We sell pool equipment to householders under our own brand and have it made under contract. We want a pressure-side pool cleaner: a wheeled head that drives itself over the pool floor on the water returned by the filter pump, and collects debris in a bag.

1. Volume is 60,000 a year. The maker is a plastics moulder with hand assembly and a small sewing room. It has no unscrewing moulds and no melt-out cores.
2. The only supply is about 40 l/min of filtered water, held at 1 bar at the head by our wall fitting. No booster pump, no electrics.
3. It takes our 1 1/4 in spiral hose: 31.75 mm bore, 37 mm outside, with a right-hand furrow of 5.8 mm pitch. The hose must not wind up as the head turns.
4. It travels at 0.25 m/s or more on a level floor, and works its way off walls without anyone steering it.
5. It picks up leaves, twigs and grit up to 10 mm. It carries 0.3 kg of wet debris, weighed under water. The owner empties it without tools.
6. Fine dirt beside its track is stirred up for the filter to take. The owner can adjust how strongly.
7. Without hoses it is at most 480 mm long, 230 mm wide and 700 mm high with the bag up, and at most 3 kg dry with its bag.
8. Under water it stands on all its wheels. If it is knocked onto its side, it comes upright by itself.
9. It lives in chlorinated water, sun and sand.
10. Owners fit spare tyres, bags and drive parts at home with ordinary hand tools.

The designer's answer:

**What 40 litres a minute can do**

At 1 bar water leaves a nozzle at √(2 × 100,000 / 1000) = 14 m/s. At that speed 40 l/min fills about 47 mm² of nozzle, and everything has to share it: suction, drive, forward thrust and stirring.

I use three suction jets of about 3.2 mm, a 4 mm turbine nozzle, a 3 mm thrust jet and a 3 mm outlet for the stirring hose. Together they are 51 mm², or 43 l/min before losses, so about 40 in practice.

The loads follow from the water too:
- A stalled drive.
- Pressure trying to part the pipework.
- A head that weighs only about 5 N under water, so its tyres grip with about 3 N at a friction of 0.6.

**Three wheels, so that a wall steers it**

Four wheels in two equal pairs would meet a wall square and stay there, unless a steering or reversing gear were added. I put two wheels on the right, 200 mm apart, and one on the left, 130 mm behind the front one. The bow slants back to the left. At a wall met square, the right front tyre is held first and the left wheel drives the head round it.

All three wheels are driven, because none carries more than about 2 N. The tyres are moulded 188 mm across. The tray's floor rides 12 mm up, so 10 mm grit passes under it.

**Suction without a pump**

One central jet of the same area would be 5.5 mm wide and need an arm across the throat, where leaves would hang. Three jets at the wall, two behind and one in front, leave 32 mm between the rear noses and the front one, and point up a 57 mm throat. The narrowest bore above them is 54 mm, in the bag's collar.

**From turbine to wheels**

The nozzle passes 0.18 kg/s. Against vanes moving at 2.4 m/s that gives a little over 2 N at 35 mm radius. I expect the flooded wheel to churn away half of it at 650 rpm.

The tyres want 30 rpm. One gear stage with a 17-tooth pinion would need 367 teeth, which is 367 mm across at module 1. Two stages of 17 and 79 teeth give 21.6 to 1 and fold back onto the first axis. The turbine therefore spins on two ball bearings on the drive shaft itself.

After friction in the gears, that leaves about 0.6 N m at the shaft, while the tyres slip at 3 N × 94 mm = 0.28 N m. A jammed wheel would see 2.5 N × 35 mm × 21.6 = 1.9 N m if the jet lost nothing on its way. In the flooded bay I allow 1.3 N m, an estimate to be tested. At that torque:
- The 6 mm shaft of 316 stainless stays below 90 MPa in shear, even counting only the 4.2 mm circle inside its flats.
- The final pinion's teeth carry 1.3 / 0.0395 = 33 N, or about 27 MPa in acetal.
- A belt that took it all would pull 68 N. On the outer lane, 10 mm past the bearing, that also bends the shaft, at about 95 MPa on the same circle. Together that is about 180 MPa, below the 205 MPa at which even soft 316 yields. This sum allows 1.47 N m; if a stall test shows more, the shaft needs a harder 316.

Gears to the right wheels would need idlers on their own pins, running open in sand. Two T5 belts of 380 and 260 mm reach both axles from one double pulley. All pulleys have 24 teeth, so the wheels turn together. Each right axle is a steel stub moulded into a block, and slots let the block slide about 1.1 mm each way to tension its belt.

The drive's ball bearings, eight of size 626 and two of 696, have acetal races and stainless balls, and run wet.

**Holding the water in**

The hose joins through a swivel. Pressure pushes its spigot out with 71 N (a 30 mm seal at 1 bar). On a plain shoulder that would drag with about 71 × 0.2 × 17 mm = 0.24 N m, close to all that the tyres can twist against. A 6806 ball bearing takes the thrust instead, and I estimate 0.05 N m with its PTFE seal.

Below, the feed pipe stands in the manifold on an O-ring, like a piston. Cementing it would remove the lift, but its float arm would then trap the frame for good. So 92 N lifts the pipe, 65 mm behind the throat: 6 N m. Three screws pass this to the vacuum tube, which is cemented to the throat at about 0.3 MPa. Three walls in the tray brace the throat.

Three soft hoses, 12 × 8 mm, feed the front suction jet, the thrust jet and the tail. None bends tighter than 36 mm. There are no cables.

**Weight in the right places**

A kilogram of ASA weighs 0.6 N under water; a kilogram of PVC weighs 2.8 N. Base, pipework and manifold are PVC, the frame is glass-filled PBT and the wheels are acetal, so it stands without ballast. A hollow float behind and above gives about 1.5 N of lift. Its 5 mm wall trims the load between the tyres.

**Bag and tail**

The bag is polyester mesh, cut flat and sewn. Its collar snaps into two windows in the tube and is released with two thumbs. A lower edge opens for about 160 mm on hook-and-loop tape.

A soft tail hose whips behind the head and stirs up fine dirt. A screw across its outlet sets the flow in 5.5 turns. The thrust jet sits in a ball seat and is aimed by hand up to 16° each way.

**Shapes a plain mould can make**

At 60,000 a year all the rigid plastic pieces are moulded.
- **Closed chambers:** these can't be cored in one piece, so the manifold is a body, floor and lid, cemented. PVC suits that.
- **Bent bores:** each is formed by two cores that meet.
- **Threads:** the float arm's is cut on a lathe and the float's is tapped. The hose nut's is round and shallow enough to strip off its core.
- **Acetal pulleys:** these don't take solvent cement, so they are shear-welded.
- **Frame:** side slides form its bearing seats in line.
- **Metal:** the shaft is turned and milled from bar; the stubs and gear pin are cold-formed.

Belts, bearings, seals, clips, soft hoses and 17 thread-forming screws are bought.

**Assembly and repair**

1. The manifold, with its hoses, is screwed into the base; jets, tail outlet and thrust jet follow.
2. The vacuum tube is cemented on.
3. The frame, with turbine, gears, shaft and belts already in it, drops over the tube and takes four screws.
4. Each right wheel slides into its hanging belt, and the left wheel goes onto its flats.
5. Feed pipe, shell, rear cover, float, hose, tail and bag close it.

A tyre pulls off its rim. For the long belt, the owner removes bag, hose, float and two cover screws, unlatches the shell and loosens the front axle's block, then takes off a hub cap, a clip and the wheel.

**Check against the brief**

1. Volume and tooling: met; no unscrewing or melt-out cores.
2. Supply: about 40 l/min by calculation; to be tested.
3. Hose: fit met, with a 32.1 mm spigot in the 31.75 mm bore and a 36.8 mm nut on the 37 mm outside, its right-hand thread at 5.8 mm pitch; free turning to be tested.
4. Speed: 30 rpm gives 0.3 m/s before slip; turbine speed and behaviour at walls to be tested.
5. Debris: 12 mm under the tray and tool-free emptying, met. Pickup is to be tested, and so is the 0.3 kg load, since a full bag may hang behind the wheels. Its 2.9 N lifts the front tyre if centred more than about 100 mm behind the rear axle, so where debris settles has to be worked out.
6. Stirring and its adjustment: to be tested.
7. Size: met, at about 418 mm long, 206 mm wide and 610 mm high. Mass is estimated at 2.5 kg; to be weighed.
8. Standing: I estimate 2.0, 1.0 and 2.1 N on the front, rear and left tyres; to be tested. Righting from its side: not shown, and to be tested. When it lies flat on its wheels' outer faces, the float turns it up with 1.5 N × 221 mm = 0.33 N m. The other 6.6 N cancel that if centred 50 mm above the tread, and the axles are at 94 mm. The float probably must grow or sit higher; I must settle this balance, jets included, before release. As it starts to tip over the left bow, weight resists with about 0.16 N m, and the thrust jet takes as much away. With the water on, only the suction jets' 0.1 N m is left.
9. Chlorine, sun and sand: to be tested.
10. Home repair: screws, clips and light presses hold the drive, so the layout meets this if turbines and right wheels are supplied with their bearings and pulleys fitted. The effort is to be tested with owners.

Two further points remain. The lift on the feed pipe tilts the tube by an estimated 0.2°. The drive is also sized for regulated water: at 2 bar a stall would double the load on the gear teeth, to about 55 MPa, and a jammed belt could bend the shaft for good. I have yet to ask you what your wall fitting lets through if it fails.

design.py (build123d, millimetres) builds the pieces and their assembly, and ends with product, the parts list, where each made piece names the folder of its shop programs. Its other words: bodies: what moves as one, the first standing still; joins: how the copies of a body hold; joints: a tree, each at 0 in the pose drawn; holds_by: the pair that keeps a setting, or hand, or load; couples: gears, screws, belts and cables; rolls: how it runs on the floor; springs: their two ends; order: each copy with the way it comes from, and how far; show: about six seconds of the product at work; slack: loose by nature, but captive; along: threaded on before the wire is fixed; slings: cloth or cord fast to two bodies; limbs: a latch, tab or flap that bends as part of its piece; yearly: how many are made in a year; spec: the ratings, loads, sizes and flows of such a product; drives: what moves each axis; tools: tool points with their payload. Part 1 of 3:

FILE: design.py
"""Pressure-side pool cleaner: three driven wheels, a water turbine, three vacuum jets, a bag and a sweep tail."""

import math
from functools import cache

from build123d import *
from build123d.topology import SkipClean

# x runs to the cleaner's left, y to its rear; the origin lies on the floor under the vacuum tube.

WALL = 2.5
DRAFT = 0.6
SLOPE = math.tan(math.radians(DRAFT))

# Wheels and axles
TYRE_R, TYRE_W, TYRE_LIP_R, TYRE_T = 94, 26, 80, 2.8
AXLE_Z = TYRE_R
WHEEL_X = 90
SHAFT_Y = 38
LONG_SPAN, SHORT_SPAN = 130, 70
FRONT_Y, REAR_Y = SHAFT_Y - LONG_SPAN, SHAFT_Y + SHORT_SPAN
RIM_Z = TYRE_W / 2 - TYRE_T
RIM_R, RIM_LAND, TYRE_STRETCH = 93, 2, 0.02  # the tyre is moulded so much smaller than its rim
DISH_TOP, DISH_R, DISH_FROM, DISH_TO = 9.8, 460, 17.3, 76  # the wheel's outer face is a sphere between these radii
WEB_T, SWIRL_H = 2.2, 2.2
SWIRL_OUT = [(-59.5, 60), (-30, 33), (8, 33.5), (84, 11)]  # each edge of a swept rib is two arcs
SWIRL_IN = [(-61.5, 58), (-30, 27), (10, 26), (84, 5)]
REAR_WHEEL_TURN = -45
CAP_R, CAP_Z, CAP_T = 16.5, 8, 2.2
CUP_R, CUP_Z = 15, 4  # recess under the hub cap
HUB_END, PULLEY_SEAT = -31.5, -18.5  # along the wheel's axis from the tyre's middle
HUB_R = 11.5
RIM_VENT, RIM_RIBS = 4, 12  # a slit behind the tyre's inner lip floods the rim's channel, and its ribs turn the last air out
WELD_STOCK = 0.12  # a side, at the shear welds of the acetal pulleys; they are drawn as welded

# Drive
SHAFT_D, FLAT = 6, 2.1  # two opposite flats at each end lie this far from the axis
BEARING_R, BEARING_W, INNER_RING_R = 9.5, 6, 5.1  # size 626
SMALL_R, SMALL_W, SMALL_RING_R = 7.5, 5, 4.6  # size 696
SEAT_R, SMALL_SEAT_R = BEARING_R - 0.04, SMALL_R - 0.04  # a light press
COLLAR_R = 4.7  # shoulders that bear on an inner ring only
CLIP_D, CLIP_T, CLIP_GROOVE = 4, 0.7, 0.75  # DIN 6799 size 4
CIRCLIP_D, CIRCLIP_T, CIRCLIP_GROOVE = 5.7, 0.7, 0.8  # DIN 471 size 6: between the frame's bearings the shaft keeps 86 % of its strength
MODULE, PINION, GEAR, BACKLASH = 1, 17, 79, 0.3  # two equal stages
PIN_Y = SHAFT_Y - MODULE * (PINION + GEAR) / 2
PIN_X, PIN_LENGTH, PIN_GROOVE = 33.7, 38.6, 5.4
TURBINE_X, TURBINE_R, VANES, VANE_W, BACKPLATE = 41.5, 42, 18, 9.5, 2  # the vanes clear the bay's wall wherever the shaft floats
TURBINE_HUB, TURBINE_HUB_R = -10.5, 11.2  # the hub reaches inward past the vanes, to take a second bearing
RETAINER_R, RETAINER_HOLE_R, RETAINER_T, PRONGS = 8, 5, 0.3, 6  # a push-in ring bites the hub's bore and locks the 696 bearing against its shoulder
COMPOUND_X, FINAL_X, GEAR_W = 54.5, 60.5, 4
BELT_PITCH, PULLEY_TEETH, BELT_W, BELT_BACK, BELT_TOOTH = 5, 24, 4, 1, 1.2  # T5
PULLEY_R, PULLEY_BORE_R, FLANGE_R, FLANGE_T, LANE_W = 18.7, 15.2, 21, 1, 4.6
PULLEY_X, LANE_1, LANE_2, PULLEY_HUB = -57.6, 1.9, 7.7, 10.4  # transfer pulley, lanes measured outward
SHAFT_FROM, SHAFT_TO = -70.5, 97
FLAT_LEFT, FLAT_RIGHT = TURBINE_X + VANE_W + 0.05, PULLEY_X + 0.05  # where the shaft's flats begin
WASHER_R, WASHER_T, END_FLOAT = 6, 0.5, 0.35  # under each wheel's clip
WHEEL_CLIP = WHEEL_X + CUP_Z + WASHER_T + END_FLOAT
CLIP_XS, CIRCLIP_X = [PULLEY_X - PULLEY_HUB - 0.1 - CLIP_GROOVE, WHEEL_CLIP], TURBINE_X + TURBINE_HUB - 0.1 - CIRCLIP_GROOVE  # grooves in the drive shaft
BLOCK_X, BLOCK_H, BLOCK_SCREW_X, BLOCK_SCREW_YS = -55.05, 16, 5.4, (8.5, -32.5)  # the axle block slides along the frame's wall
BLOCK_L, BLOCK_EAR, GUIDE_PLAY = 22, 10.4, 0.08  # two guides behind it keep it square within 0.2 degrees
STUB_IN, STUB_COLLAR, STUB_OUT = 19, WHEEL_X + HUB_END + BLOCK_X - 0.05, SHAFT_TO + BLOCK_X
STUB_NECK = (5.2, -16.5, -14.5)  # diameter and ends of the groove that the block is moulded into

# Base
FLOOR_Z, SEAM_Z, HALF_W = 12, AXLE_Z, 75.5
HULL = [  # height, half width, front right y, front left y, rear y, how much the bow leans
    (FLOOR_Z, 68, -70, -26, 140, 1.55), (28, 70.8, -96, -38, 143, 1.35), (48, 73.2, -119, -47, 146.5, 1.18),
    (72, 74.9, -137, -52, 150, 1.06), (SEAM_Z, HALF_W, -144.5, -54, 152, 1), (SEAM_Z + 8, HALF_W + 0.2, -145.5, -54.4, 152.6, 1)]
KEEL = [(FLOOR_Z, 27.4, 122, 1.4), (38, 27.8, 148, 1.25), (66, 28.2, 159, 1.1), (SEAM_Z, 29.2, 160, 1.25)]  # height, half width, rear y, lean
STEP_Z, STEP = 36, [(-95, 47), (-44, 47), (-21, 70), (21, 70), (21, 87), (95, 87), (95, 190), (-95, 190)]
TOWER_Y, TOWER_TOP, TOWER_HALF = 160, 172, 28.4
TOWER_IN = TOWER_Y - 3.2  # inner face of the rear plate at the seam
NOTCH_R, PULLEY_NOTCH_R = 13.6, FLANGE_R + 1  # the right wheels come off with their pulleys
DRAINS, DRAIN_R = [(-50, 10), (55, 5), (0, 106)], 3
THROAT_R, THROAT_TOP, THROAT_WALL = 28.5, 138, 2
BELL_R, BELL_Z, BELL_TOP = 34.5, 39, 53  # mouth of the throat
JET_Z, JET_Y, JET_X, JET_SQUARE, JET_SHOULDER = 46, 21, 8.5, 11, 38.2
KEY_W, KEY_H = 5, 5  # a wedge in the vacuum tube's socket sets it square to the manifold
WELL_X, WELL_TOP, WELL_T, WELL_REAR = 35.7, 71, 3, 60.5
WELL = [(25, 2), (WELL_X, 24.5), (WELL_X, WELL_REAR)]  # the turbine well's wall grows out of the throat, and holds up the floor beside the manifold
SILL_FROM, SILL_TO, SILL_TOP = 22, 41, 22  # across that wall's end
FRAME_SCREWS = [(46, -49), (-24, -92), (52, 100), (-45, 131)]
MANIFOLD_SCREWS = [(-41, 35), (27, 56)]
WEB_TOP, WEBS = 62, [[(-28, -6), (-75, 64)], [(FRAME_SCREWS[1][0], 0), FRAME_SCREWS[1]]]  # brace the throat against the water's thrust on the feed pipe
PILOT_29, PILOT_35, PILOT_42, CLEAR_29, CLEAR_35, CLEAR_42 = 2.3, 2.8, 3.3, 3.3, 3.9, 4.6

# Frame
DECK_Z = 81
DECK_TOP, FRAME_TOP, FRAME_NOSE = DECK_Z + WALL, 120, 98
FRAME_RIGHT, FRAME_LEFT, FRAME_REAR = -57.5, 68.5, 125.6
BAY_IN, BAY_OUT, BAY_REAR = 39, 66, 86
LEFT_BEARING_X, PIN_BEARING_XS = 67, (BAY_IN - SMALL_W, BAY_OUT + 0.3)
BOSS_R, CRADLE_R = 12, TURBINE_HUB_R + 1  # the turbine lies in a cradle until the shaft is pushed through it
RECESS_X, RECESS_Y = -32, 109.5  # clears the tower while the frame is lifted past the tube's flange

# Shell
SHELL_T = 2.4
STATIONS = (-105, -85, -66, -57, -47, -37, -27, -17, -6, 6, 19, 36, 55, 76, 98, 120)
SKIRT = [  # height, tilt, then how far the front, left, rear and right sides have come in, and how far the skin has turned over
    (SEAM_Z - 8, 0, -0.4, -0.3, -0.4, -0.3, 0), (SEAM_Z, 0, 0, 0, 0, 0, 0), (105, 0.7, 2, 0.4, 0.6, 0.4, 5), (117, 1.7, 7.5, 0.9, 1.6, 1, 12), (128, 2.7, 15, 1.6, 3, 2.6, 24),
    (136, 3.5, 22.5, 3.6, 5.5, 8, 42), (142, 4, 30, 9, 9.5, 18, 60), (147, 4.3, 40, 22, 16, 32, 70), (150, 4.5, 54, 44, 26, 49, 80)]
FIN_PLAN = [(28.8, 175), (33, 88), (36, 40), (36.4, 0), (32, -25), (24, -45), (13, -62), (0, -72)]  # half outline at FIN_Z
FIN_Z, FIN_DRAFT, FIN_EDGE, FIN_FOOT = 225, 2, 3.6, 7
FIN_SIDE = [(-90, 100), (180, 100), (180, 175.3), (92, 183, 50), (88, 239.5, 4), (28, 241.5, 122), (-40, 207, 140), (-90, 122)]
SLOT_Y, SLOT_HALF, LAP = 57, 25.8, 2.3
PASS_Y, PASS_R = 72, 23.9  # the shell lifts off over the swivel
FLAP_HALF, FLAP_BOTTOM, FLAP_TOP, COVER_PROUD = 31, 143, 177.4, 0.4

# Vacuum tube, collar and bag
TUBE_R, TUBE_BOTTOM, TUBE_TOP, TUBE_BORE_R, TUBE_WAIST = 31.5, 129, 269.5, 29.35, 200
LATCH_HALF, LATCH_SLOT, LATCH_ROOT, LATCH_TIP, LATCH_CATCH = 11, 14, 245, 205.8, 1.4
CATCH_HALF = 6
WINDOW_HALF, WINDOW_BOTTOM, WINDOW_TOP = 7, 250, 262
FLANGE_Y, FLANGE_BOTTOM, FLANGE_TOP, FLANGE_X = 46.5, 145, 221, 3
PIPE_SCREW_Y, PIPE_SCREW_ZS = 40, (151, 182, 214)
PAD_TOP, COLLAR_TOP, RING_TOP, COLLAR_BORE_R = 286.3, 288.5, 318, 27.1
CLOTH, NECK_R = 0.8, 29.5
HEM_Z, HEM_W, TEETH_ZS = 292, 8, (303, 307)  # a tape sewn round the neck lies under a step in the ring, and two teeth bite the cloth above it
OPENING, TAPE_W, TAPE_T = [(60, 330.7), (124, 336), (166, 365), (207, 397)], 10, 0.8  # this edge opens on hook-and-loop tape, to empty the bag
BAG = [  # across the bag from its front seam (y, z) to its rear seam (y, z): where the dart lies, fullness before, at and behind it, and how lens-like
    (-NECK_R, 291, NECK_R, 291, 0.5, NECK_R, NECK_R, NECK_R, 1), (-NECK_R, 300, NECK_R, 300, 0.5, NECK_R, NECK_R, NECK_R, 1),
    (-NECK_R, 309, NECK_R, 309, 0.5, NECK_R, NECK_R, NECK_R, 1), (-NECK_R, 318, NECK_R, 318, 0.5, NECK_R, NECK_R, NECK_R, 1),
    (-29, 336, 31, 329, 0.55, 28, 26, 26, 1.1), (-32, 362, 47, 337, 0.66, 27, 19, 16, 1.3), (-31, 397, 82, 342, 0.64, 26, 9, 10, 1.5),
    (-23, 441, 123, 347, 0.52, 24, 6, 16, 1.6), (-11, 489, 160, 372, 0.46, 23, 7, 20, 1.7), (8, 535, 195, 405, 0.5, 20, 20, 21, 1.7),
    (38, 576, 198, 455, 0.42, 20, 17, 21, 1.7), (86, 596, 203, 510, 0.5, 13, 16, 13, 1.8), (145, 597, 208, 555, 0.5, 8, 8, 8, 1.8), (203, 593, 214, 582, 0.5, 0.5, 0.5, 0.5, 1.8)]
BAG_BOUND = [(-34, 324), (-38, 347), (-40, 376), (-36, 415), (-27, 460), (-15, 508), (5, 549), (30, 583), (58, 600), (93, 606), (137, 606), (186, 603), (230, 598)]
BAG_HEM = [(230, 594), (220, 569), (214, 520), (208, 449), (207, 397), (166, 365), (124, 336), (39, 329), (34, 324)]
DART, DART_W, DART_H, STITCH = [(39, 361), (50, 386), (65, 414), (73, 447)], 5, 0.4, 7  # the seam down each panel's middle, and the pitch of the binding's stitches

# Water path
PIPE_Y, PIPE_R, BEND_Z, BEND, BEND_R = 65, 15.75, 248, 27.5, 30
RISER_R, RISER_TOP, BAND_Z = 15.5, 139, 128
SLEEVE_FROM, BELL_FROM, PIPE_END, BELL_TO, SECOND_BEND = 7.5, 14, 13.5, 30.2, 37  # along the swivel's axis
BELL_OUT_R, SLEEVE_OUT_R, PIPE_END_R = 22.95, 16.2, 14.5
RACE_Z, RACE_BORE_R, RACE_R, RACE_W, RACE_RING_R = 21.3, 15, 21, 7, 19.2  # the swivel's ball bearing, size 6806
RACE_CLIP_D, RACE_CLIP_T = 28.6, 1.5  # DIN 471 size 30
SEAL_Z, SEAL_W, SEAL_T, SPIGOT_FROM = 15.3, 2, 1.2, 14  # a split PTFE ring on the spigot's end
SPIGOT_R, SPIGOT_END, NUT_FROM, NUT_H = 15.5, 82, 45, 17  # along the hose's axis
NUT_LIP, BEAD_TO, BEAD_OUT_R = 2, 48.8, 18.1  # the nut's lip is captive behind the spigot's bead
HOSE_FROM, HOSE_L, HOSE_R, HOSE_BORE_R = 50.5, 193.5, 18.5, 31.75 / 2  # 1 1/4 in pool hose
RIB_PITCH, FURROW_R, NUT_THREAD_H = 5.8, 1.35, 0.9  # the furrow between its ribs is a right-hand helix, which the nut screws onto
CLIP_FROM, CLIP_H, CLIP_TURN, EYE_R = 213, 32, 35, 27.5
TIE_END, TIE_W = (196, 451), 16
ARM_Z, ARM_R, ARM_END, ARM_THREAD, ARM_PITCH = 221, 7, 163, 31, 2  # M14
ARM_FROM, ARM_SEAT, ARM_SPIGOT_R = PIPE_Y + PIPE_R - 0.5, 94, 6
SHANK_R, ARM_SHOULDER = 8, 128  # the float is screwed home against this shoulder
FLOAT_FROM, FLOAT_SEAM, FLOAT_TO, FLOAT_R = 95, 154, 215, 35
FLOAT_T = 5  # trims the cleaner to stand on all three wheels under water
SOCKET_FROM, SOCKET_TO = -21, 12.5  # the float's thread, from its seam
PLATE_Z = FLOOR_Z + WALL
MANIFOLD_Z, MANIFOLD_ROOF, SOCKET_TOP, RISER_LID = PLATE_Z + 2, 36, 52, 66
BARB_Z, BARB_X, FRONT_BARB_X, BARB_L = 25.5, 12, 49, 14
MANIFOLD_REAR, BRANCH_FRONT, BRANCH_REAR, BRANCH_END = 88, 62, 82, 57
LOBE, LOBE_R, SOCKET_R = (23.5, 42), 8.8, 17.1
NOZZLE = (TURBINE_X + VANE_W / 2, SHAFT_Y + 35)
ELBOW_Y, ELBOW_BARB = -44.5, 7
INNER_HOSE, HOSE_BEND = (12, 8), 36  # no bend is tighter than three diameters
LAP_H, CEMENT = 3, 0.05  # depth and play of the cemented laps
THRUST_Z, TAIL_Z, BALL_R, BALL_DEPTH = 155, 117, 8, 5
THRUST_BORE = 3  # 1.3 N at 1 bar
THRUST_SCREW_X, TAIL_SCREW_Z, THRUST_LEG, TAIL_LEG = 16, 14, 25.4, 13
EAR_X, RIB_Y = 26.4, 144.9  # the thrust housing's ears, and the ribs that they lie behind
THROTTLE_Y, THROTTLE_BORE_R, LUG_R, LUG_BOTTOM, LUG_TOP = 11, 2.15, 4.2, -10, 6  # the lug gives the M4 thread 8 mm
THROTTLE_L, THROTTLE_TAP, THROTTLE_DRILL = 16, 2.8, 3.9  # the screw's length; how far tap and drill go past the bore's axis

# Sweep tail
TAIL_HOSE, RING_R, RING_W, BEAD_R, BEAD_W, BEAD_GAP = (13.5, 9.5), 17.5, 11, 11.5, 14, 15
FOAM_R, FOAM_L, FOAM_END = 25, 72, 12
CORE_R, CORE_END_R = 8.9, 8.3  # the stop runs on through the foam as its core, up to the tip's flange
TAIL = [(0, 232, 116, 70), (52, 308, 50, 36), (31, 374, 18, 40), (-88, 267, 18, 60), (-163, 174, 18, 36), (-244, 246, 18, 32),
        (-149, 376, 20, 32), (-168, 443, 25.2, 32), (-237, 486, 25.2)]  # corners as it lies, each with its bend's radius
TAIL_SETS = [(1, 0.55), (3, 0.51), (4, 0.22), (5, 0.54), (6, 0.63), (7, 0.53)]  # straight and place along it of each wear ring

X, Y, Z = Vector(1, 0, 0), Vector(0, 1, 0), Vector(0, 0, 1)
CUT, COMMON = Mode.SUBTRACT, Mode.INTERSECT


def rounded(corners, closed):
    """Lines and tangent arcs through (point, radius) corners."""
    edges, at = [], None if closed else corners[0][0]
    first = None
    for k in range(len(corners)) if closed else range(1, len(corners) - 1):
        point, radius = corners[k]
        back, on = (corners[k - 1][0] - point).normalized(), (corners[(k + 1) % len(corners)][0] - point).normalized()
        half = math.radians(back.get_angle(on)) / 2
        reach = radius / math.tan(half)
        start, end = point + back * reach, point + on * reach
        if at is None:
            first = start
        else:
            edges.append(Edge.make_line(at, start))
        if radius:
            edges.append(Edge.make_three_point_arc(start, point + (back + on).normalized() * (radius / math.sin(half) - radius), end))
        at = end
    return Wire([*edges, Edge.make_line(at, first if closed else corners[-1][0])])


def outline(plane, points):
    """A sketch through (u, v) corners, facing as its plane does; a third number rounds that corner."""
    if sum(a[0] * b[1] - b[0] * a[1] for a, b in zip(points, [*points[1:], points[0]])) < 0:
        points = points[::-1]
    return Face(rounded([(plane.from_local_coords((p[0], p[1], 0)), p[2] if len(p) > 2 else 0) for p in points], True))


def route(points):
    """The middle line of a hose through (x, y, z) corners; a fourth number is the bend's radius."""
    return rounded([(Vector(*p[:3]), p[3] if len(p) > 3 else 0) for p in map(tuple, points)], False)


def inset(points, by):
    """Anticlockwise corners, each side moved inward by one size or by its own."""
    by, out = by if isinstance(by, list) else [by] * len(points), []
    for k, p in enumerate(points):
        before, after = points[k - 1], points[(k + 1) % len(points)]
        u, v = Vector(p[0] - before[0], p[1] - before[1]).normalized(), Vector(after[0] - p[0], after[1] - p[1]).normalized()
        turn = u.cross(v).Z
        shift = (v * by[k - 1] - u * by[k]) / turn
        radius = [max(p[2] - math.copysign(1, turn) * min(by[k - 1], by[k]), 0.3)] if len(p) > 2 else []
        out.append((p[0] + shift.X, p[1] + shift.Y, *radius))
    return out


def level(z):
    return Plane.XY.offset(z)


def facing(origin, way, x_dir=None):
    return Plane(origin, x_dir=x_dir, z_dir=way)


def skin(faces, ruled=True):
    return Solid.make_loft([f.outer_wire() for f in faces], ruled)


def drafted(points, z0, z1, draft=DRAFT, plane=Plane.XY):
    """An extrusion of anticlockwise corners from z0 to z1 that narrows on its way."""
    return skin([outline(plane.offset(z0), points), outline(plane.offset(z1), inset(points, abs(z1 - z0) * math.tan(math.radians(draft))))])


def rectangle(u0, u1, v0, v1, radius=0):
    return [(u, v, radius) if radius else (u, v) for u, v in ((u0, v0), (u1, v0), (u1, v1), (u0, v1))]


def block(x0, x1, y0, y1, z0, z1):
    return Solid.make_box(abs(x1 - x0), abs(y1 - y0), abs(z1 - z0), Plane((min(x0, x1), min(y0, y1), min(z0, z1))))


def across(points, x0, x1):
    """A side view (y, z), extruded from x0 to x1."""
    return Solid.extrude(outline(Plane.YZ.offset(x0), points), X * (x1 - x0))


def turned(points, plane=Plane.XY):
    """A section (radius, height), revolved about the plane's normal."""
    return Solid.revolve(outline(Plane(plane.origin, plane.x_dir, -plane.y_dir), points), 360, Axis(plane.origin, plane.z_dir))


def rod(start, end, r0, r1=None):
    start, end = Vector(start), Vector(end)
    return turned([(0, 0), (r0, 0), (r1 or r0, (end - start).length), (0, (end - start).length)], facing(start, end - start))


def post(at, z0, z1, r):
    """A drafted boss or core pin that stands at z0 and has the radius r at its tip, z1."""
    return rod((*at, z0), (*at, z1), r + abs(z1 - z0) * SLOPE, r)


def pilot(mouth, bottom, d):
    """A drafted hole for a thread-forming screw."""
    taper = math.dist(mouth, bottom) * SLOPE / 2
    return rod(mouth, bottom, d / 2 + taper, d / 2 - taper)


def polar(r, degrees):
    return r * math.cos(math.radians(degrees)), r * math.sin(math.radians(degrees))


def barb(plane, r=4.1, length=BARB_L):
    """A hose barb that grows out of the plane."""
    return turned([(0, -1), (r + 0.15, -1), (r, length - 5), (r + 0.24, length - 5), (r - 0.3, length), (0, length)], plane)


def barb_bore(plane, depth, r=2.9, length=BARB_L):
    return turned([(0, -depth), (r - (length + depth) * SLOPE, -depth), (r, length + 0.5), (0, length + 0.5)], plane)


def one(part):
    (solid,) = part.part.solids()
    return solid


SWIVEL = facing((0, PIPE_Y, BEND_Z), Z.rotate(Axis.X, -BEND), X)
INLET = facing(SWIVEL.origin + SWIVEL.z_dir * SECOND_BEND, Z.rotate(Axis.X, -2 * BEND), X)


def on_tower(z):
    """Where a fitting lies on the inner face of the tower's rear plate: its y points out through the plate."""
    return Location((0, TOWER_IN + (z - SEAM_Z) * SLOPE, z), (-DRAFT, 0, 0))


# ---------------------------------------------------------------- base


def plan(half, right_y, left_y, rear):
    return [(-half, right_y, 11), (half, left_y, 7), (half, rear - 32, 8), (20, rear, 8), (-half, rear, 7)]


@cache
def hull(wall):
    """The tray, so far inside its outer skin."""
    with BuildPart() as tray:
        add(skin([outline(level(z), inset(plan(*size), [wall * lean, wall, wall, wall, wall])) for z, *size, lean in HULL], False))
        add(drafted(inset(STEP, -wall), FLOOR_Z - 2, STEP_Z + wall, 6), mode=CUT)
        if wall:
            split(bisect_by=level(FLOOR_Z + wall), keep=Keep.TOP)
        else:
            split(bisect_by=level(SEAM_Z), keep=Keep.BOTTOM)
    return one(tray)


def keel(wall, top=SEAM_Z):
    """The channel under the tower, so far inside its outer skin."""
    rows = [(z, half - wall * (1.25 if z == SEAM_Z else 1), rear - (TOWER_Y - TOWER_IN if z == SEAM_Z else lean * WALL) * wall / WALL) for z, half, rear, lean in KEEL]
    if top > SEAM_Z:
        rows.append((top, rows[-1][1] + (top - SEAM_Z) * SLOPE, rows[-1][2] + (top - SEAM_Z) * SLOPE))
    with BuildPart() as channel:
        add(skin([outline(level(z), [(-half, 20), (half, 20), (half, rear, 4 - wall), (-half, rear, 4 - wall)]) for z, half, rear in rows]))
        if wall:
            split(bisect_by=level(FLOOR_Z + wall), keep=Keep.TOP)
    return one(channel)


def tower(z0):
    half = lambda z: TOWER_HALF + (TOWER_TOP - z) * (KEEL[-1][1] - TOWER_HALF) / (TOWER_TOP - SEAM_Z)
    front = lambda z: 130 - (TOWER_TOP - z) * 0.028
    return skin([outline(level(z), [(-half(z), front(z)), (half(z), front(z)), (half(z), TOWER_Y, 4), (-half(z), TOWER_Y, 4)]) for z in (z0, TOWER_TOP)])


def hub_notches(way):
    """Room for the three hubs at the seam: open upward in the base (1), downward in the shell (-1)."""
    notch = lambda y, r: [(y - r + 0.4, SEAM_Z - way * r, r - 1.1), (y + r - 0.4, SEAM_Z - way * r, r - 1.1), (y + r + 0.4, SEAM_Z + way * 3), (y - r - 0.4, SEAM_Z + way * 3)]
    return [across(notch(y, r), side * (HALF_W - 5), side * (HALF_W + 2)) for side, y, r in ((-1, FRONT_Y, PULLEY_NOTCH_R), (-1, REAR_Y, PULLEY_NOTCH_R), (1, SHAFT_Y, NOTCH_R))]


def tower_rib(side):
    """A rib in the tower; the thrust housing clicks in behind it, and stays there while the rear cover is off."""
    wall = lambda z: KEEL[-1][1] - WALL * 1.25 + (z - SEAM_Z) * SLOPE
    grow = lambda z: (THRUST_Z - z) * SLOPE
    rib = lambda z: [(wall(z) + 0.8, RIB_Y - 4 - grow(z)), (wall(z) + 0.8, RIB_Y + grow(z)), (wall(z) - 0.9, RIB_Y + grow(z)), (wall(z) - 0.9, RIB_Y - 0.8 - grow(z))]
    return skin([outline(level(z), [(side * x, y) for x, y in rib(z)]) for z in (STEP_Z - 4, THRUST_Z + 6)]) & keel(WALL / 2, TOWER_TOP)


def throat(out):
    """The throat with its bell mouth, so far outside its bore."""
    bore = THROAT_R + (THROAT_TOP - BELL_TOP) * SLOPE
    mouth = [(BELL_R + 0.3 + out, FLOOR_Z + 1)] if out else [(BELL_R + 1.6, FLOOR_Z - 1), (BELL_R + 0.3, FLOOR_Z + 1.5)]
    top = THROAT_TOP if out == THROAT_WALL else THROAT_TOP + 1
    return turned([(0, mouth[0][1]), *mouth, (BELL_R + out * 1.25, BELL_Z + out / 5), (bore + out, BELL_TOP + out * 0.7), (THROAT_R + out, top), (0, top)])


def tube_key(play=0.0):
    half = KEY_W / 2 + play
    return Solid.extrude(outline(Plane.XZ.offset(THROAT_R - 2), [(0.6 - half, THROAT_TOP - KEY_H - 4 * play), (half - 0.6, THROAT_TOP - KEY_H - 4 * play), (half, THROAT_TOP + 0.5), (-half, THROAT_TOP + 0.5)]), -Y * 5)


def jet_windows():
    return [block(x - JET_SQUARE / 2, x + JET_SQUARE / 2, side * 22, side * 39, JET_Z - JET_SQUARE / 2, JET_Z + JET_SQUARE / 2) for x, side in ((-JET_X, 1), (JET_X, 1), (0, -1))]


def tower_holes():
    thrust, tail = on_tower(THRUST_Z), on_tower(TAIL_Z)
    seat = math.sqrt(BALL_R**2 - BALL_DEPTH**2) + 0.05
    return [thrust * rod((0, -0.5, 0), (0, 4, 0), seat - 0.2, seat + 1.6), tail * Solid.extrude(outline(Plane.XZ.offset(0.5), rectangle(-5.7, 5.7, LUG_BOTTOM - 0.4, LUG_TOP + 0.4, 2)), Y * 5.5),
            *[thrust * rod((x, -0.5, 0), (x, 5, 0), CLEAR_35 / 2) for x in (-THRUST_SCREW_X, THRUST_SCREW_X)],
            *[tail * rod((0, -0.5, z), (0, 5, z), CLEAR_29 / 2) for z in (-TAIL_SCREW_Z, TAIL_SCREW_Z)]]


def boss_cores():
    return [post(at, FLOOR_Z - 1, DECK_Z - 18, 2.7) for at in FRAME_SCREWS]


def make_base():
    with BuildPart() as fittings:  # all that stands in the tray
        add([post(at, FLOOR_Z, DECK_Z, 4.6) for at in FRAME_SCREWS])
        add([post(at, FLOOR_Z, MANIFOLD_ROOF - WALL, 3.6) for at in MANIFOLD_SCREWS])
        add(drafted(strip(WELL, WELL_T / 2, WELL_T / 2), FLOOR_Z, WELL_TOP, 0.55))
        add(drafted(rectangle(SILL_FROM, SILL_TO, WELL_REAR - WALL, WELL_REAR), FLOOR_Z, SILL_TOP, 0.55))
        add([drafted(strip(web, WALL / 2, WALL / 2), FLOOR_Z, WEB_TOP, 0.55) for web in WEBS])
        add(hull(WALL / 2), mode=COMMON)
    with BuildPart() as base:
        add([hull(0), keel(0), tower(SEAM_Z)])
        add(hull(WALL) - tower(STEP_Z - 4), mode=CUT)
        add(keel(WALL, TOWER_TOP + 2), mode=CUT)
        add([fittings.part, throat(THROAT_WALL), tower_rib(-1), tower_rib(1)])
        add(throat(0), mode=CUT)
        add([*jet_windows(), *hub_notches(1), *tower_holes(), *boss_cores(), tube_key(0.04)], mode=CUT)
        add([rod((*at, FLOOR_Z - 1), (*at, PLATE_Z + 1), DRAIN_R) for at in DRAINS], mode=CUT)
        add([pilot((*at, DECK_Z + 1), (*at, DECK_Z - 15.5), PILOT_42) for at in FRAME_SCREWS], mode=CUT)
        add([pilot((*at, MANIFOLD_ROOF), (*at, PLATE_Z + 1), PILOT_35 - 0.1) for at in MANIFOLD_SCREWS], mode=CUT)
    return one(base)


# ---------------------------------------------------------------- frame


def frame_front(x):
    return -91 + 0.6 * x


def block_screws():
    return [(BLOCK_X + BLOCK_SCREW_X, y + way * dy) for y, way in ((FRONT_Y, -1), (REAR_Y, 1)) for dy in BLOCK_SCREW_YS]


def seat(x, y, way, reach):
    """A 626 bearing's seat that ends at a lip at x and opens toward way, with its lead-in."""
    return turned([(0, -1.8), (8, -1.8), (8, 0), (SEAT_R, 0), (SEAT_R, reach - 0.5), (SEAT_R + 1, reach + 0.5), (0, reach + 0.5)], facing((x, y, AXLE_Z), X * way))


def blind_seat():
    """The seat of the gear pin's 696 bearing; its floor stops the pin."""
    return turned([(0, -0.6), (6.2, -0.6), (6.3, 0), (SMALL_SEAT_R, 0), (SMALL_SEAT_R, SMALL_W - 0.5), (SMALL_SEAT_R + 1, SMALL_W + 0.5), (0, SMALL_W + 0.5)], facing((PIN_BEARING_XS[0], PIN_Y, AXLE_Z), X))


def frame_side_holes():
    """The holes that are cored from the right, and those that are cored from the left."""
    return [seat(FRAME_RIGHT + BEARING_W, SHAFT_Y, -1, BEARING_W)], [seat(LEFT_BEARING_X, SHAFT_Y, 1, BEARING_W), seat(PIN_BEARING_XS[1], PIN_Y, 1, BEARING_W), blind_seat()]


def boss_pockets():
    """The thick corners of two bearing bosses are cored from below."""
    return [drafted(rectangle(x, x + 3.6, y + side * dy - 1.5, y + side * dy + 1.5, 0.6), DECK_Z - 1, DECK_Z + 4.8, 1) for x, y, dy in ((FRAME_RIGHT + 1.9, SHAFT_Y, 9), (PIN_BEARING_XS[0] - 0.2, PIN_Y, 6.8)) for side in (-1, 1)]


def notch(y, r, flare, x0, x1):
    """A notch in a wall, open upward, with a round bottom so far below the axles."""
    return across([(y - r, AXLE_Z - r, r - 2), (y + r, AXLE_Z - r, r - 2), (y + r + flare, FRAME_TOP + 1), (y - r - flare, FRAME_TOP + 1)], x0, x1)


def cradle():
    return notch(SHAFT_Y, CRADLE_R, 2.5, TURBINE_X + TURBINE_HUB - 1.4, BAY_IN + 0.5)


def block_guides():
    """Lugs behind the back and the far ear of each axle block."""
    faces = [(BLOCK_X + reach + GUIDE_PLAY, y + way * dy) for y, way in ((FRONT_Y, -1), (REAR_Y, 1)) for reach, dy in ((BLOCK_L, -1.5), (BLOCK_EAR, BLOCK_SCREW_YS[1] + 1))]
    return [drafted(rectangle(x, x + 2.2, y - 2.2, y + 2.2), AXLE_Z, DECK_Z, -DRAFT) for x, y in faces]


def make_frame():
    wall_in = BAY_IN - WALL
    edge = [(FRAME_RIGHT, frame_front(FRAME_RIGHT), 2), (FRAME_LEFT, frame_front(FRAME_LEFT), 3), (FRAME_LEFT, 108, 3), (wall_in, FRAME_REAR, 1),
            (wall_in, RECESS_Y, 1), (RECESS_X, RECESS_Y), (RECESS_X, FRAME_REAR), (FRAME_RIGHT, FRAME_REAR, 3)]
    inside = lambda x: frame_front(x) + 2.7
    right = FRAME_RIGHT + WALL
    pockets = [[(right, inside(right), 1), (wall_in, inside(wall_in), 1), (wall_in, RECESS_Y - WALL, 1), (RECESS_X + 0.5, RECESS_Y - WALL), (RECESS_X + 0.5, RECESS_Y + 2),
                (RECESS_X + 6, RECESS_Y + 2), (RECESS_X + 6, FRAME_REAR - WALL), (right, FRAME_REAR - WALL, 1)],
               [(BAY_IN, inside(BAY_IN), 1), (BAY_OUT, inside(BAY_OUT), 1), (BAY_OUT, BAY_REAR, 1), (BAY_IN, BAY_REAR, 1)],
               [(BAY_IN, BAY_REAR + WALL, 1), (BAY_OUT, BAY_REAR + WALL, 1), (BAY_OUT, 106.5, 1), (BAY_IN, 121.4, 1)]]
    openings = [[(-42, -74, 34), (31.6, -62, 26), (31.6, 33, 4), (-42, 33, 4)],
                [(-44, 44, 3), (31, 44, 4), (31, 80, 12), (-5, 105, 10), (-27, 88, 30)],
                [(53.5, -36), (53.5, inside(53.5) + 0.3), (BAY_OUT - 0.2, inside(BAY_OUT) + 0.3), (BAY_OUT - 0.2, BAY_REAR - 0.2), (BAY_IN + 0.2, BAY_REAR - 0.2), (BAY_IN + 0.2, -36)]]
    roof = lambda x, knee: outline(Plane.YZ.offset(x), [(frame_front(x) - 9, FRAME_NOSE), (frame_front(x) + 5, FRAME_NOSE), (knee, FRAME_TOP + 0.5), (knee, FRAME_TOP + 9), (frame_front(x) - 9, FRAME_TOP + 9)])
    arch = lambda y, r: [(y - r - 0.2, DECK_Z), (y + r + 0.2, DECK_Z), (y + r - 0.2, AXLE_Z + r, r - 0.5), (y - r + 0.2, AXLE_Z + r, r - 0.5)]
    with BuildPart() as frame:
        add(drafted(edge, DECK_Z, FRAME_TOP))
        add([drafted(pocket, DECK_TOP, FRAME_TOP + 1, -DRAFT) for pocket in pockets], mode=CUT)
        add(skin([roof(FRAME_RIGHT - 1, -20), roof(FRAME_LEFT + 1, -14)]), mode=CUT)
        for opening in openings:
            extrude(outline(level(DECK_Z - 1), opening), WALL + 1.2, mode=CUT)
        # skirt beside the gears, and the ear for the rear screw
        add(skin([outline(level(DECK_Z), rectangle(BAY_OUT, FRAME_LEFT, -42, 96)), outline(level(64), rectangle(BAY_OUT + 0.3, FRAME_LEFT - 0.3, -22, 70))]))
        ear_x, ear_y = FRAME_SCREWS[3]
        extrude(outline(level(DECK_Z), [(ear_x - 10, FRAME_REAR - 1), (ear_x + 10, FRAME_REAR - 1), (ear_x + 5, ear_y + 5.5, 4), (ear_x - 5, ear_y + 5.5, 4)]), WALL)
        # bearing bosses
        add(across(arch(SHAFT_Y, BOSS_R), FRAME_RIGHT + 1, FRAME_RIGHT + BEARING_W + 1.4) & drafted(rectangle(FRAME_RIGHT - 5, FRAME_RIGHT + BEARING_W + 1.4, 0, 70), DECK_Z, FRAME_TOP))
        add(across(arch(PIN_Y, SMALL_R + 2.5), PIN_BEARING_XS[0] - 2.2, BAY_IN - 1) & drafted(rectangle(PIN_BEARING_XS[0] - 2.2, BAY_OUT, -40, 20), DECK_Z, FRAME_TOP))
        add(across(arch(PIN_Y, BOSS_R - 1), BAY_OUT - 1, BAY_OUT + 1) & drafted(rectangle(BAY_OUT - 0.8, FRAME_LEFT, -40, 20), DECK_Z, FRAME_TOP))
        add([rod((FRAME_LEFT - 1, y, AXLE_Z), (x + BEARING_W, y, AXLE_Z), BOSS_R, BOSS_R - 0.1) for x, y in ((LEFT_BEARING_X, SHAFT_Y), (PIN_BEARING_XS[1], PIN_Y))])
        add(boss_pockets(), mode=CUT)
        # gussets on the right wall; pads and guides for the axle blocks, and notches for their stubs
        add([skin([outline(level(DECK_TOP - 1), rectangle(right - 1, right + 11, y - 1, y + 1)), outline(level(112), rectangle(right - 1, right + 1.5, y - 0.65, y + 0.65))]) for y in (-38, 18, 58)])
        add([post(at, DECK_Z, AXLE_Z - BLOCK_H / 2, 4.2) for at in block_screws()] + [post(at, DECK_Z, DECK_Z - 7, 4) for at in block_screws()])
        add([*[post((BLOCK_X + 19.5, y), DECK_Z, AXLE_Z - BLOCK_H / 2, 1.5) for y in (FRONT_Y, REAR_Y)], *block_guides()])
        add([notch(y, 6.2, 0.6, FRAME_RIGHT - 1, right + 0.3) for y in (FRONT_Y, REAR_Y)], mode=CUT)
        # the turbine's hub passes the inner wall in its cradle, which a pad and a rib bridge from below
        add(drafted(rectangle(TURBINE_X + TURBINE_HUB - 3, BAY_IN - 1, SHAFT_Y - 4.8, SHAFT_Y + 5.8), DECK_Z, AXLE_Z - CRADLE_R - WALL))
        add(skin([outline(level(DECK_Z), rectangle(wall_in, BAY_IN, SHAFT_Y - 24, SHAFT_Y + 24)), outline(level(WELL_TOP + 2), rectangle(wall_in + 0.15, BAY_IN - 0.15, SHAFT_Y - 10, SHAFT_Y + 10))]))
        add(cradle(), mode=CUT)
        add([hole for side in frame_side_holes() for hole in side], mode=CUT)
        add([pilot((*at, AXLE_Z - BLOCK_H / 2 + 1), (*at, DECK_Z - 7), PILOT_42) for at in block_screws()], mode=CUT)
        add([rod((*at, DECK_Z - 1), (*at, DECK_TOP + 1), CLEAR_42 / 2) for at in FRAME_SCREWS], mode=CUT)
    return one(frame)


COVER_T, COVER_EDGE, COVER_LEG = 1.7, 104.5, -36


def arches(wall):
    """The turbine cover's three stepped arches, so far inside their outer skin."""
    gear_r = MODULE * (GEAR + 2) / 2 + 1 + COVER_T
    spans = [(SHAFT_Y, TURBINE_R + 1.5 + COVER_T, BAY_IN - WALL, COMPOUND_X + 1.6), (SHAFT_Y, gear_r + 0.3, COMPOUND_X - 4, BAY_OUT + 1.9), (PIN_Y, gear_r, COMPOUND_X - 2.8, COMPOUND_X + GEAR_W + 3.3)]
    low, high = DECK_TOP - 2 * wall, AXLE_Z + 50
    with BuildPart() as body:
        for y, r, x0, x1 in spans:
            sides = drafted(rectangle(x0 + wall - 0.4, x1 - wall + 0.4, y - 60, y + 60), low, high)
            add(rod((30, y, AXLE_Z), (75, y, AXLE_Z), r - wall) & sides)
    return one(body)


def cover_seats():
    """The cover's sides stand on the bay's walls, and its skirt is guided between them."""
    return [block(0, BAY_IN, -60, 100, 100, FRAME_TOP), block(BAY_OUT, 100, -60, 100, 100, FRAME_TOP)]


def make_turbine_cover():
    screw_x, screw_y = FRAME_SCREWS[0]
    leg = COMPOUND_X - 3.2
    with BuildPart() as cover:
        add(arches(0))
        add(arches(COVER_T), mode=CUT)
        split(bisect_by=level(COVER_EDGE), keep=Keep.TOP)
        add(cover_seats(), mode=CUT)
        add(skin([outline(level(DECK_TOP), rectangle(leg - 0.1, leg + 1.7, -50.7, COVER_LEG - 0.3)), outline(level(COVER_EDGE), rectangle(leg + 0.2, leg + 2, -51, COVER_LEG))]))
        extrude(outline(level(DECK_TOP), [(screw_x - 5, screw_y - 4.7, 3), (screw_x + 4, screw_y - 4.7, 2), (leg + 1, screw_y + 0.5), (leg + 1, COVER_LEG - 1), (screw_x - 5, screw_y + 6, 3)]), 2)
        add(rod((screw_x, screw_y, DECK_Z), (screw_x, screw_y, DECK_TOP + 3), CLEAR_42 / 2), mode=CUT)
    return one(cover)


# ---------------------------------------------------------------- shell and rear cover


def patched(solid, ys):
    with SkipClean():
        return Solid(solid.shell().cut(*[Face.make_rect(400, 600, Plane.XZ.offset(-y)) for y in ys]).shell())


def skirt(wall):
    """The shell's wide lower part, so far inside its outer skin."""
    sections = []
    for z, tilt, front, left, rear, right, over in SKIRT:
        inward, down = polar(wall, over)
        corners = inset(plan(*HULL[4][1:5]), [front + inward * 1.05, left + inward, (left + rear) / 2 + inward, rear + inward, right + inward])
        radii = [11 - inward, 7 - inward + over / 16, 8 - inward, 8 - inward, 7 - inward + over / 16]
        sections.append(outline(facing((0, 0, z - down), Z.rotate(Axis.X, tilt), X), [(x, y, r) for (x, y, _), r in zip(corners, radii)]))
    return skin(sections, False)


def fin_plan(z, wall):
    grow = (FIN_Z - z) * math.tan(math.radians(FIN_DRAFT)) - wall
    points = [Vector(x, y, z) for x, y in FIN_PLAN] + [Vector(-x, y, z) for x, y in FIN_PLAN[-2::-1]]
    ways = [(points[min(k + 1, len(points) - 1)] - points[max(k - 1, 0)]).normalized() for k in range(len(points))]
    steps = [0]
    for a, b in zip(points, points[1:]):
        steps.append(steps[-1] + (b - a).length)
    points = [p + Z.cross(way) * grow for p, way in zip(points, ways)]
    return Face(Wire([Edge.make_spline(points, parameters=steps), Edge.make_line(points[-1], points[0])]))


def fin_top(wall, half=60):
    """All that lies under the fin's top, so far below its outer skin."""
    return across(inset(FIN_SIDE, wall), -half, half)


def fin(wall):
    """The tall middle of the shell, so far inside its outer skin."""
    with BuildPart() as body:
        add(skin([fin_plan(SEAM_Z - 6 - wall / 2, wall), fin_plan(250, wall)]))
        add(across(inset([(-90, 60), (180, 60), *FIN_SIDE[2:]], wall), -60, 60), mode=COMMON)
        crest = [e for e in body.edges() if e.bounding_box().min.Z > 125 and e.bounding_box().size.Y > 1]
        fillet(crest, FIN_EDGE - wall)
    return one(body)


@cache
def shell_body(wall):
    with BuildPart() as body:
        add(skirt(wall))
        add(fin(wall))
        fillet([e for e in body.edges(Select.NEW) if e.center().Z > SEAM_Z], FIN_FOOT + wall)
    return one(body)


def cover_slot(half, start=SLOT_Y, end=TOWER_Y + 5):
    """The rear cover's width, which grows toward the rear."""
    side = [(half + (y - SLOT_Y) * SLOPE * 1.25, y) for y in (start, end)]
    return Solid.extrude(outline(level(FLAP_TOP - 6), [*side, *[(-x, y) for x, y in side[::-1]]]), Z * 80)


def shell_openings():
    """The holes for the tube and for the pipe with its swivel, and the slot that the rear cover closes."""
    return [rod((0, 0, 195), (0, 0, 250), TUBE_R + 0.1, TUBE_R + 0.1 + 55 * SLOPE), rod((0, PASS_Y, 228), (0, PASS_Y, 250), PASS_R), cover_slot(SLOT_HALF - LAP, PASS_Y)]


def make_shell():
    with BuildPart() as shell:
        add(shell_body(0))
        add(block(-90, 90, -160, TOWER_Y, SEAM_Z, 260), mode=COMMON)
        add(shell_body(SHELL_T), mode=CUT)
        add([*shell_openings(), *hub_notches(-1)], mode=CUT)
        add(cover_slot(SLOT_HALF) - fin_top(SHELL_T / 2), mode=CUT)  # rebate for the rear cover
        add(block(-CATCH_HALF - 0.4, CATCH_HALF + 0.4, -40, -28, LATCH_TIP - 0.2, LATCH_TIP + 5), mode=CUT)  # ledge for the tube's latch
    return patched(one(shell), STATIONS)


def make_rear_cover():
    band = lambda half, wall, start: (fin_top(-COVER_PROUD) - fin_top(wall)) & cover_slot(half, start + 0.3, TOWER_Y + 1)
    with BuildPart() as cover:
        add([band(SLOT_HALF - 0.25, SHELL_T / 2, SLOT_Y), band(SLOT_HALF - LAP - 0.25, SHELL_T, PASS_Y)])
        extrude(outline(Plane.XZ.offset(-TOWER_Y), rectangle(-FLAP_HALF, FLAP_HALF, FLAP_BOTTOM, FLAP_TOP, 3.5)), -SHELL_T)
        add([rod((0, PIPE_Y, 230), (0, PIPE_Y, 250), PIPE_R + 0.5), block(-PIPE_R - 0.52, PIPE_R + 0.52, SLOT_Y - 1, PIPE_Y + 1, 230, 250)], mode=CUT)
        add([rod((0, 84, ARM_Z), (0, 96, ARM_Z), SHANK_R + 0.8), rod((0, TOWER_Y - 1, THRUST_Z), (0, TOWER_Y + 4, THRUST_Z), 9)], mode=CUT)
        add([rod((x, TOWER_Y - 1, THRUST_Z), (x, TOWER_Y + 4, THRUST_Z), CLEAR_35 / 2) for x in (-THRUST_SCREW_X, THRUST_SCREW_X)], mode=CUT)
    return one(cover)


# ---------------------------------------------------------------- vacuum tube, collar and bag


def tube_bore(z):
    return TUBE_BORE_R - (TUBE_TOP - TUBE_WAIST - abs(z - TUBE_WAIST)) * SLOPE


def tube_room():
    socket = THROAT_R + THROAT_WALL + 0.05
    key = tube_key() - post((0, 0), TUBE_BOTTOM, THROAT_TOP + 1, tube_bore(THROAT_TOP) + 0.03)
    return turned([(0, TUBE_BOTTOM - 1), (socket + 1.6, TUBE_BOTTOM - 1), (socket + 0.12, TUBE_BOTTOM + 0.6), (socket, THROAT_TOP), (tube_bore(THROAT_TOP), THROAT_TOP),
                   (tube_bore(TUBE_WAIST), TUBE_WAIST), (TUBE_BORE_R, TUBE_TOP - 0.5), (TUBE_BORE_R + 1, TUBE_TOP + 0.5), (0, TUBE_TOP + 0.5)]) - key

def make_vacuum_tube():
    with BuildPart() as tube:
        revolve(outline(Plane.XZ, [(0, TUBE_BOTTOM), (TUBE_R + 1.9, TUBE_BOTTOM), (TUBE_R + 1.9, THROAT_TOP + 1), (TUBE_R, THROAT_TOP + 3), (TUBE_R, TUBE_TOP - 0.4), (TUBE_R - 0.4, TUBE_TOP), (0, TUBE_TOP)]), Axis.Z)
        # flange for the feed pipe, with two gussets
        add(across([(TUBE_R - 2, FLANGE_BOTTOM), (FLANGE_Y, FLANGE_BOTTOM, 2), (FLANGE_Y, FLANGE_TOP, 2), (TUBE_R - 2, FLANGE_TOP)], -FLANGE_X, 0))
        add([skin([outline(Plane.YZ.offset(-FLANGE_X + 1), rectangle(28, FLANGE_Y - 1, z - 1, z + 1)), outline(Plane.YZ.offset(-19), rectangle(23, 24.5, z - 0.7, z + 0.7))]) for z in (163, 194)])
        add([rod((-FLANGE_X - 1, PIPE_SCREW_Y, z), (1, PIPE_SCREW_Y, z), CLEAR_35 / 2) for z in (*PIPE_SCREW_ZS, 173, 204)], mode=CUT)
        # the shell's latch: a tongue with a catch and three thumb ribs
        ribs = [point for z in (213, 217, 221) for point in ((TUBE_R - 1, z - 1.6), (TUBE_R + 0.7, z - 0.6), (TUBE_R + 0.7, z + 0.4), (TUBE_R - 1, z + 1.9))]
        catch = [(TUBE_R - 2, LATCH_TIP), (TUBE_R + LATCH_CATCH, LATCH_TIP), (TUBE_R + LATCH_CATCH, LATCH_TIP + 0.8), (TUBE_R - 1, LATCH_TIP + 3.7)]
        add([turned([*catch, (TUBE_R - 2, LATCH_TIP + 3.7)]) & block(-CATCH_HALF, CATCH_HALF, -40, 0, 200, 230), turned([*ribs, (TUBE_R - 2, 223.5), (TUBE_R - 2, 211)]) & block(-LATCH_HALF, LATCH_HALF, -40, 0, 200, 230)])
        slot = [(-LATCH_SLOT, LATCH_TIP - 2), (LATCH_SLOT, LATCH_TIP - 2), (LATCH_SLOT, LATCH_ROOT), (LATCH_HALF, LATCH_ROOT), (LATCH_HALF, LATCH_TIP),
                (-LATCH_HALF, LATCH_TIP), (-LATCH_HALF, LATCH_ROOT), (-LATCH_SLOT, LATCH_ROOT)]
        extrude(outline(Plane.XZ.offset(20), slot), 20, mode=CUT)
        add(turned([(TUBE_R - 1, LATCH_ROOT), (TUBE_R + 1, LATCH_ROOT), (TUBE_R + 1, 223.5), (TUBE_R - 0.5, 223.5), (TUBE_R - 1.1, 227)]) & block(-LATCH_HALF - 1, LATCH_HALF + 1, -40, 0, 220, 250), mode=CUT)
        add(across(rectangle(-WINDOW_HALF, WINDOW_HALF, WINDOW_BOTTOM, WINDOW_TOP, 0.8), -40, 40), mode=CUT)  # windows for the collar's lugs
        add(tube_room(), mode=CUT)
    return one(tube)


COLLAR_BOTTOM, NECK_TOP = WINDOW_BOTTOM - 2, RING_TOP - 8


def collar_room():
    return turned([(0, COLLAR_BOTTOM - 1), (COLLAR_BORE_R + 23 * SLOPE, COLLAR_BOTTOM - 1), (COLLAR_BORE_R, TUBE_TOP), (COLLAR_BORE_R + 42 * SLOPE, NECK_TOP + 1), (0, NECK_TOP + 1)])


def make_bag_collar():
    spigot, neck, lap = tube_bore(COLLAR_BOTTOM) - 0.12, NECK_R - CLOTH, NECK_R + CLOTH
    teeth = [point for z in TEETH_ZS for point in ((neck, z - 0.6), (neck + 0.25, z - 0.5), (neck + 0.25, z), (neck, z + 1))]
    with BuildPart() as collar:
        revolve(outline(Plane.XZ, [(0, COLLAR_BOTTOM), (spigot - 0.6, COLLAR_BOTTOM), (spigot, COLLAR_BOTTOM + 1.5), (spigot, TUBE_TOP - 0.09), (TUBE_R - 0.4, TUBE_TOP + 0.1), (TUBE_R, TUBE_TOP + 0.5), (TUBE_R, COLLAR_TOP - 0.4),
                                   (TUBE_R - 0.4, COLLAR_TOP), (lap, COLLAR_TOP), (lap, COLLAR_TOP + LAP_H - 0.3), (lap - 0.3, COLLAR_TOP + LAP_H), (neck, COLLAR_TOP + LAP_H + 0.1), *teeth,
                                   (neck, NECK_TOP - 0.6), (neck - 0.3, NECK_TOP), (0, NECK_TOP)]), Axis.Z)
        lug = turned([(spigot - 1, WINDOW_BOTTOM + 1), (spigot - 0.1, WINDOW_BOTTOM + 1), (spigot + 1.35, WINDOW_TOP - 4), (spigot + 1.35, WINDOW_TOP - 0.3), (spigot - 1, WINDOW_TOP - 0.3)])
        add(lug & block(-40, 40, 1 - WINDOW_HALF, WINDOW_HALF - 1, 240, 270))
        slots = [rectangle(y - 0.8, y + 0.8, COLLAR_BOTTOM - 1, PAD_TOP + 0.4) for y in (-WINDOW_HALF - 0.7, WINDOW_HALF + 0.7)]
        add([drafted(slot, side * 33, side * 24, 1, Plane.YZ) for slot in slots for side in (-1, 1)], mode=CUT)  # they free the lugs' arms
        add(block(-40, 40, -WINDOW_HALF - 0.7, WINDOW_HALF + 0.7, TUBE_TOP + 2, PAD_TOP) - rod((0, 0, 260), (0, 0, 300), TUBE_R - 2.3), mode=CUT)  # thumb pads, which draw the lugs in
        add(collar_room(), mode=CUT)
    return one(collar)


def make_bag_ring():
    height, step, bore = RING_TOP - COLLAR_TOP, HEM_Z + HEM_W + 0.1 - COLLAR_TOP, NECK_R + CLOTH + CEMENT
    with BuildPart() as ring:
        revolve(outline(Plane.XZ, [(bore + 0.25, 0), (TUBE_R - 0.1, 0), (TUBE_R + 0.1, 0.4), (TUBE_R - 0.2, height, 0.6), (NECK_R - 0.28, height, 0.4), (NECK_R - 0.1, step), (bore - 0.1, step), (bore + 0.02, 0.4)]), Axis.Z)
    return one(ring)


def bag_section(row, wall):
    y0, z0, y1, z1, dart, before, waist, behind, lens = row
    flat = min(2 * (lens - 1), 1)
    span = Vector(0, y1 - y0, z1 - z0)
    margin = span.normalized() * wall * (1 - 0.7 * flat)
    front, span, points = Vector(0, y0, z0) + margin, span - margin * 2, []
    for k in range(13):
        place, rise = (1 - math.cos(k * math.pi / 12)) / 2, abs(math.sin(k * math.pi / 12)) ** lens
        place += (dart - 0.5) * (1 - abs(2 * place - 1))
        full = before if k < 6 else behind
        full += (waist - full) * {0: 1, 1: 0.3}.get(abs(k - 6), 0)
        points.append(front + span * place + X * ((full - wall) * rise - flat * wall * (1 - rise)))
    past = lambda end, step: end + Vector(-step.X, step.Y * (1 - 2 * flat), step.Z * (1 - 2 * flat))  # the curve runs on through the seam's plane
    points = [past(points[0], points[1] - points[0]), *points, past(points[-1], points[-2] - points[-1])]
    feet = [Vector(-12 - wall, p.Y, p.Z) for p in (points[-1], points[0])]
    return Face(Wire([Edge.make_spline(points, parameters=list(range(15))), *[Edge.make_line(a, b) for a, b in zip([points[-1], *feet], [*feet, points[0]])]]))


@cache
def bag_body(wall):
    """One side of the bag as it hangs, so far inside its outer face."""
    rows = [BAG[0]]
    for k in range(len(BAG) - 1):
        a, b, c, d = (BAG[min(max(k + i, 0), len(BAG) - 1)] for i in (-1, 0, 1, 2))
        rows += [[min(max((9 * (q + r) - p - s) / 16, min(q, r)), max(q, r)) for p, q, r, s in zip(a, b, c, d)], c]
    return skin([bag_section(row, wall) for row in rows], False)


def bound_edge():
    return Edge.make_spline([Vector(0, y, z) for y, z in BAG_BOUND])


def bag_outline(less=0.0):
    """The panel's edge, so far inside the seam allowance."""
    corners = [Vector(0, y, z) for y, z in inset([*BAG_BOUND, *BAG_HEM], -less)]
    bound, hem = corners[:len(BAG_BOUND)], [*corners[len(BAG_BOUND) - 1:], corners[0]]
    return Face(Wire([Edge.make_spline(bound), *[Edge.make_line(a, b) for a, b in zip(hem, hem[1:])]]))


def strip(line, right, left, ends=0.0):
    """The corners of a strip along a line through (u, v) points, which reaches so far to each side of it."""
    points = [Vector(p) for p in line]
    ways = [(b - a).normalized() for a, b in zip(points, points[1:])]
    points[0], points[-1] = points[0] - ways[0] * ends, points[-1] + ways[-1] * ends
    mitres = [Z.cross(a + b) / (1 + a.dot(b)) for a, b in zip([ways[0], *ways], [*ways, ways[-1]])]
    side = lambda by: [tuple(p + way * by)[:2] for p, way in zip(points, mitres)]
    return side(-right) + side(left)[::-1]


def joggle(wall):
    """Along the opening the panel lies over its tape, with its edge turned under; so far outside its inner face."""
    return across(strip(OPENING, 2 * wall - CLOTH / 2, 2 * TAPE_W + wall, wall - 3), -1, TAPE_T + wall)


@cache
def make_left_panel():
    with BuildPart() as panel:
        add(bag_body(0))
        extrude(bag_outline(), CLOTH, dir=X)  # the seam
        add((bag_body(0) & across(strip(DART, DART_W / 2, DART_W / 2), 2, 40)).translate(X * DART_H))
        add(joggle(CLOTH) & Solid.extrude(bag_outline(), X * 3))
        add(block(0, 50, -60, 250, HEM_Z, 620), mode=COMMON)
        add(bag_body(CLOTH), mode=CUT)
        add(joggle(0), mode=CUT)
    return one(panel)


def make_right_panel():
    with BuildPart() as panel:
        add(make_left_panel().mirror(Plane.YZ))
    return one(panel)


def make_closure_tape():
    with BuildPart() as tape:
        extrude(outline(Plane.YZ, strip(OPENING, -CLOTH, TAPE_W + CLOTH, -3.2)), TAPE_T)
    return one(tape)


def make_binding():
    edge = bound_edge()
    section = [(-CLOTH, 0), (-CLOTH, 4.5), (-2.6, 4.5, 0.8), (-3.2, -3, 2.6), (3.2, -3, 2.6), (2.6, 4.5, 0.8), (CLOTH, 4.5), (CLOTH, 0)]
    count = round(edge.length / STITCH)
    stitches = [facing(edge @ (k / count), edge % (k / count), X).from_local_coords((0, 4.4, 0)) for k in range(1, count)]
    with BuildPart() as binding:
        sweep(outline(facing(edge @ 0, edge % 0, X), section), edge)
        add([rod(at + X * side * (CLOTH + 0.4), at + X * side * 4, 1.6, 3) for at in stitches for side in (-1, 1)], mode=CUT)
    return one(binding)


CLIP = INLET.offset(CLIP_FROM).location * Rot(0, 0, CLIP_TURN)
EYE = (CLIP * Pos(0, -EYE_R, CLIP_H / 2)).position
TIE = facing((0, EYE.Y, EYE.Z), X.cross(Vector(0, *TIE_END) - EYE), X)  # y runs from the clip's eye to the bag


def make_bag_tie():
    length, eye = math.dist((EYE.Y, EYE.Z), TIE_END), EYE.X
    loop = [(eye - 2.3, 3.9, 1.6), (eye + 3.6, 0.1, 1.6), (eye + 9.2, 7.4, 4), (eye + 5, 17, 8), (9, length - 28, 12), (CLOTH + 1, length - 14), (CLOTH + 1, length),
            (-CLOTH - 1, length), (-CLOTH - 1, length - 14), (-3, length - 27, 12)]
    side = [(-4, -2.2), (8, -2.8), (24, -TIE_W / 2, 12), (length + 2, -TIE_W / 2), (length + 2, TIE_W / 2), (24, TIE_W / 2, 12), (8, 2.8), (-4, 2.2)]
    with BuildPart() as tie:
        extrude(outline(Plane.XY, loop), TIE_W, both=True)
        extrude(outline(Plane.XY, inset(loop, [1] * 6 + [-1] + [1] * 3)), TIE_W, both=True, mode=CUT)
        add(block(-CLOTH - 0.5, CLOTH + 0.5, length - 14.5, length - 13.5, -TIE_W, TIE_W))  # stitched shut beside the seam
        add(across(side, -40, 40), mode=COMMON)  # gathered in the eye
    return one(tie)


def clip_eye():
    return rod((-3, -EYE_R, CLIP_H / 2), (3, -EYE_R, CLIP_H / 2), 4.5)
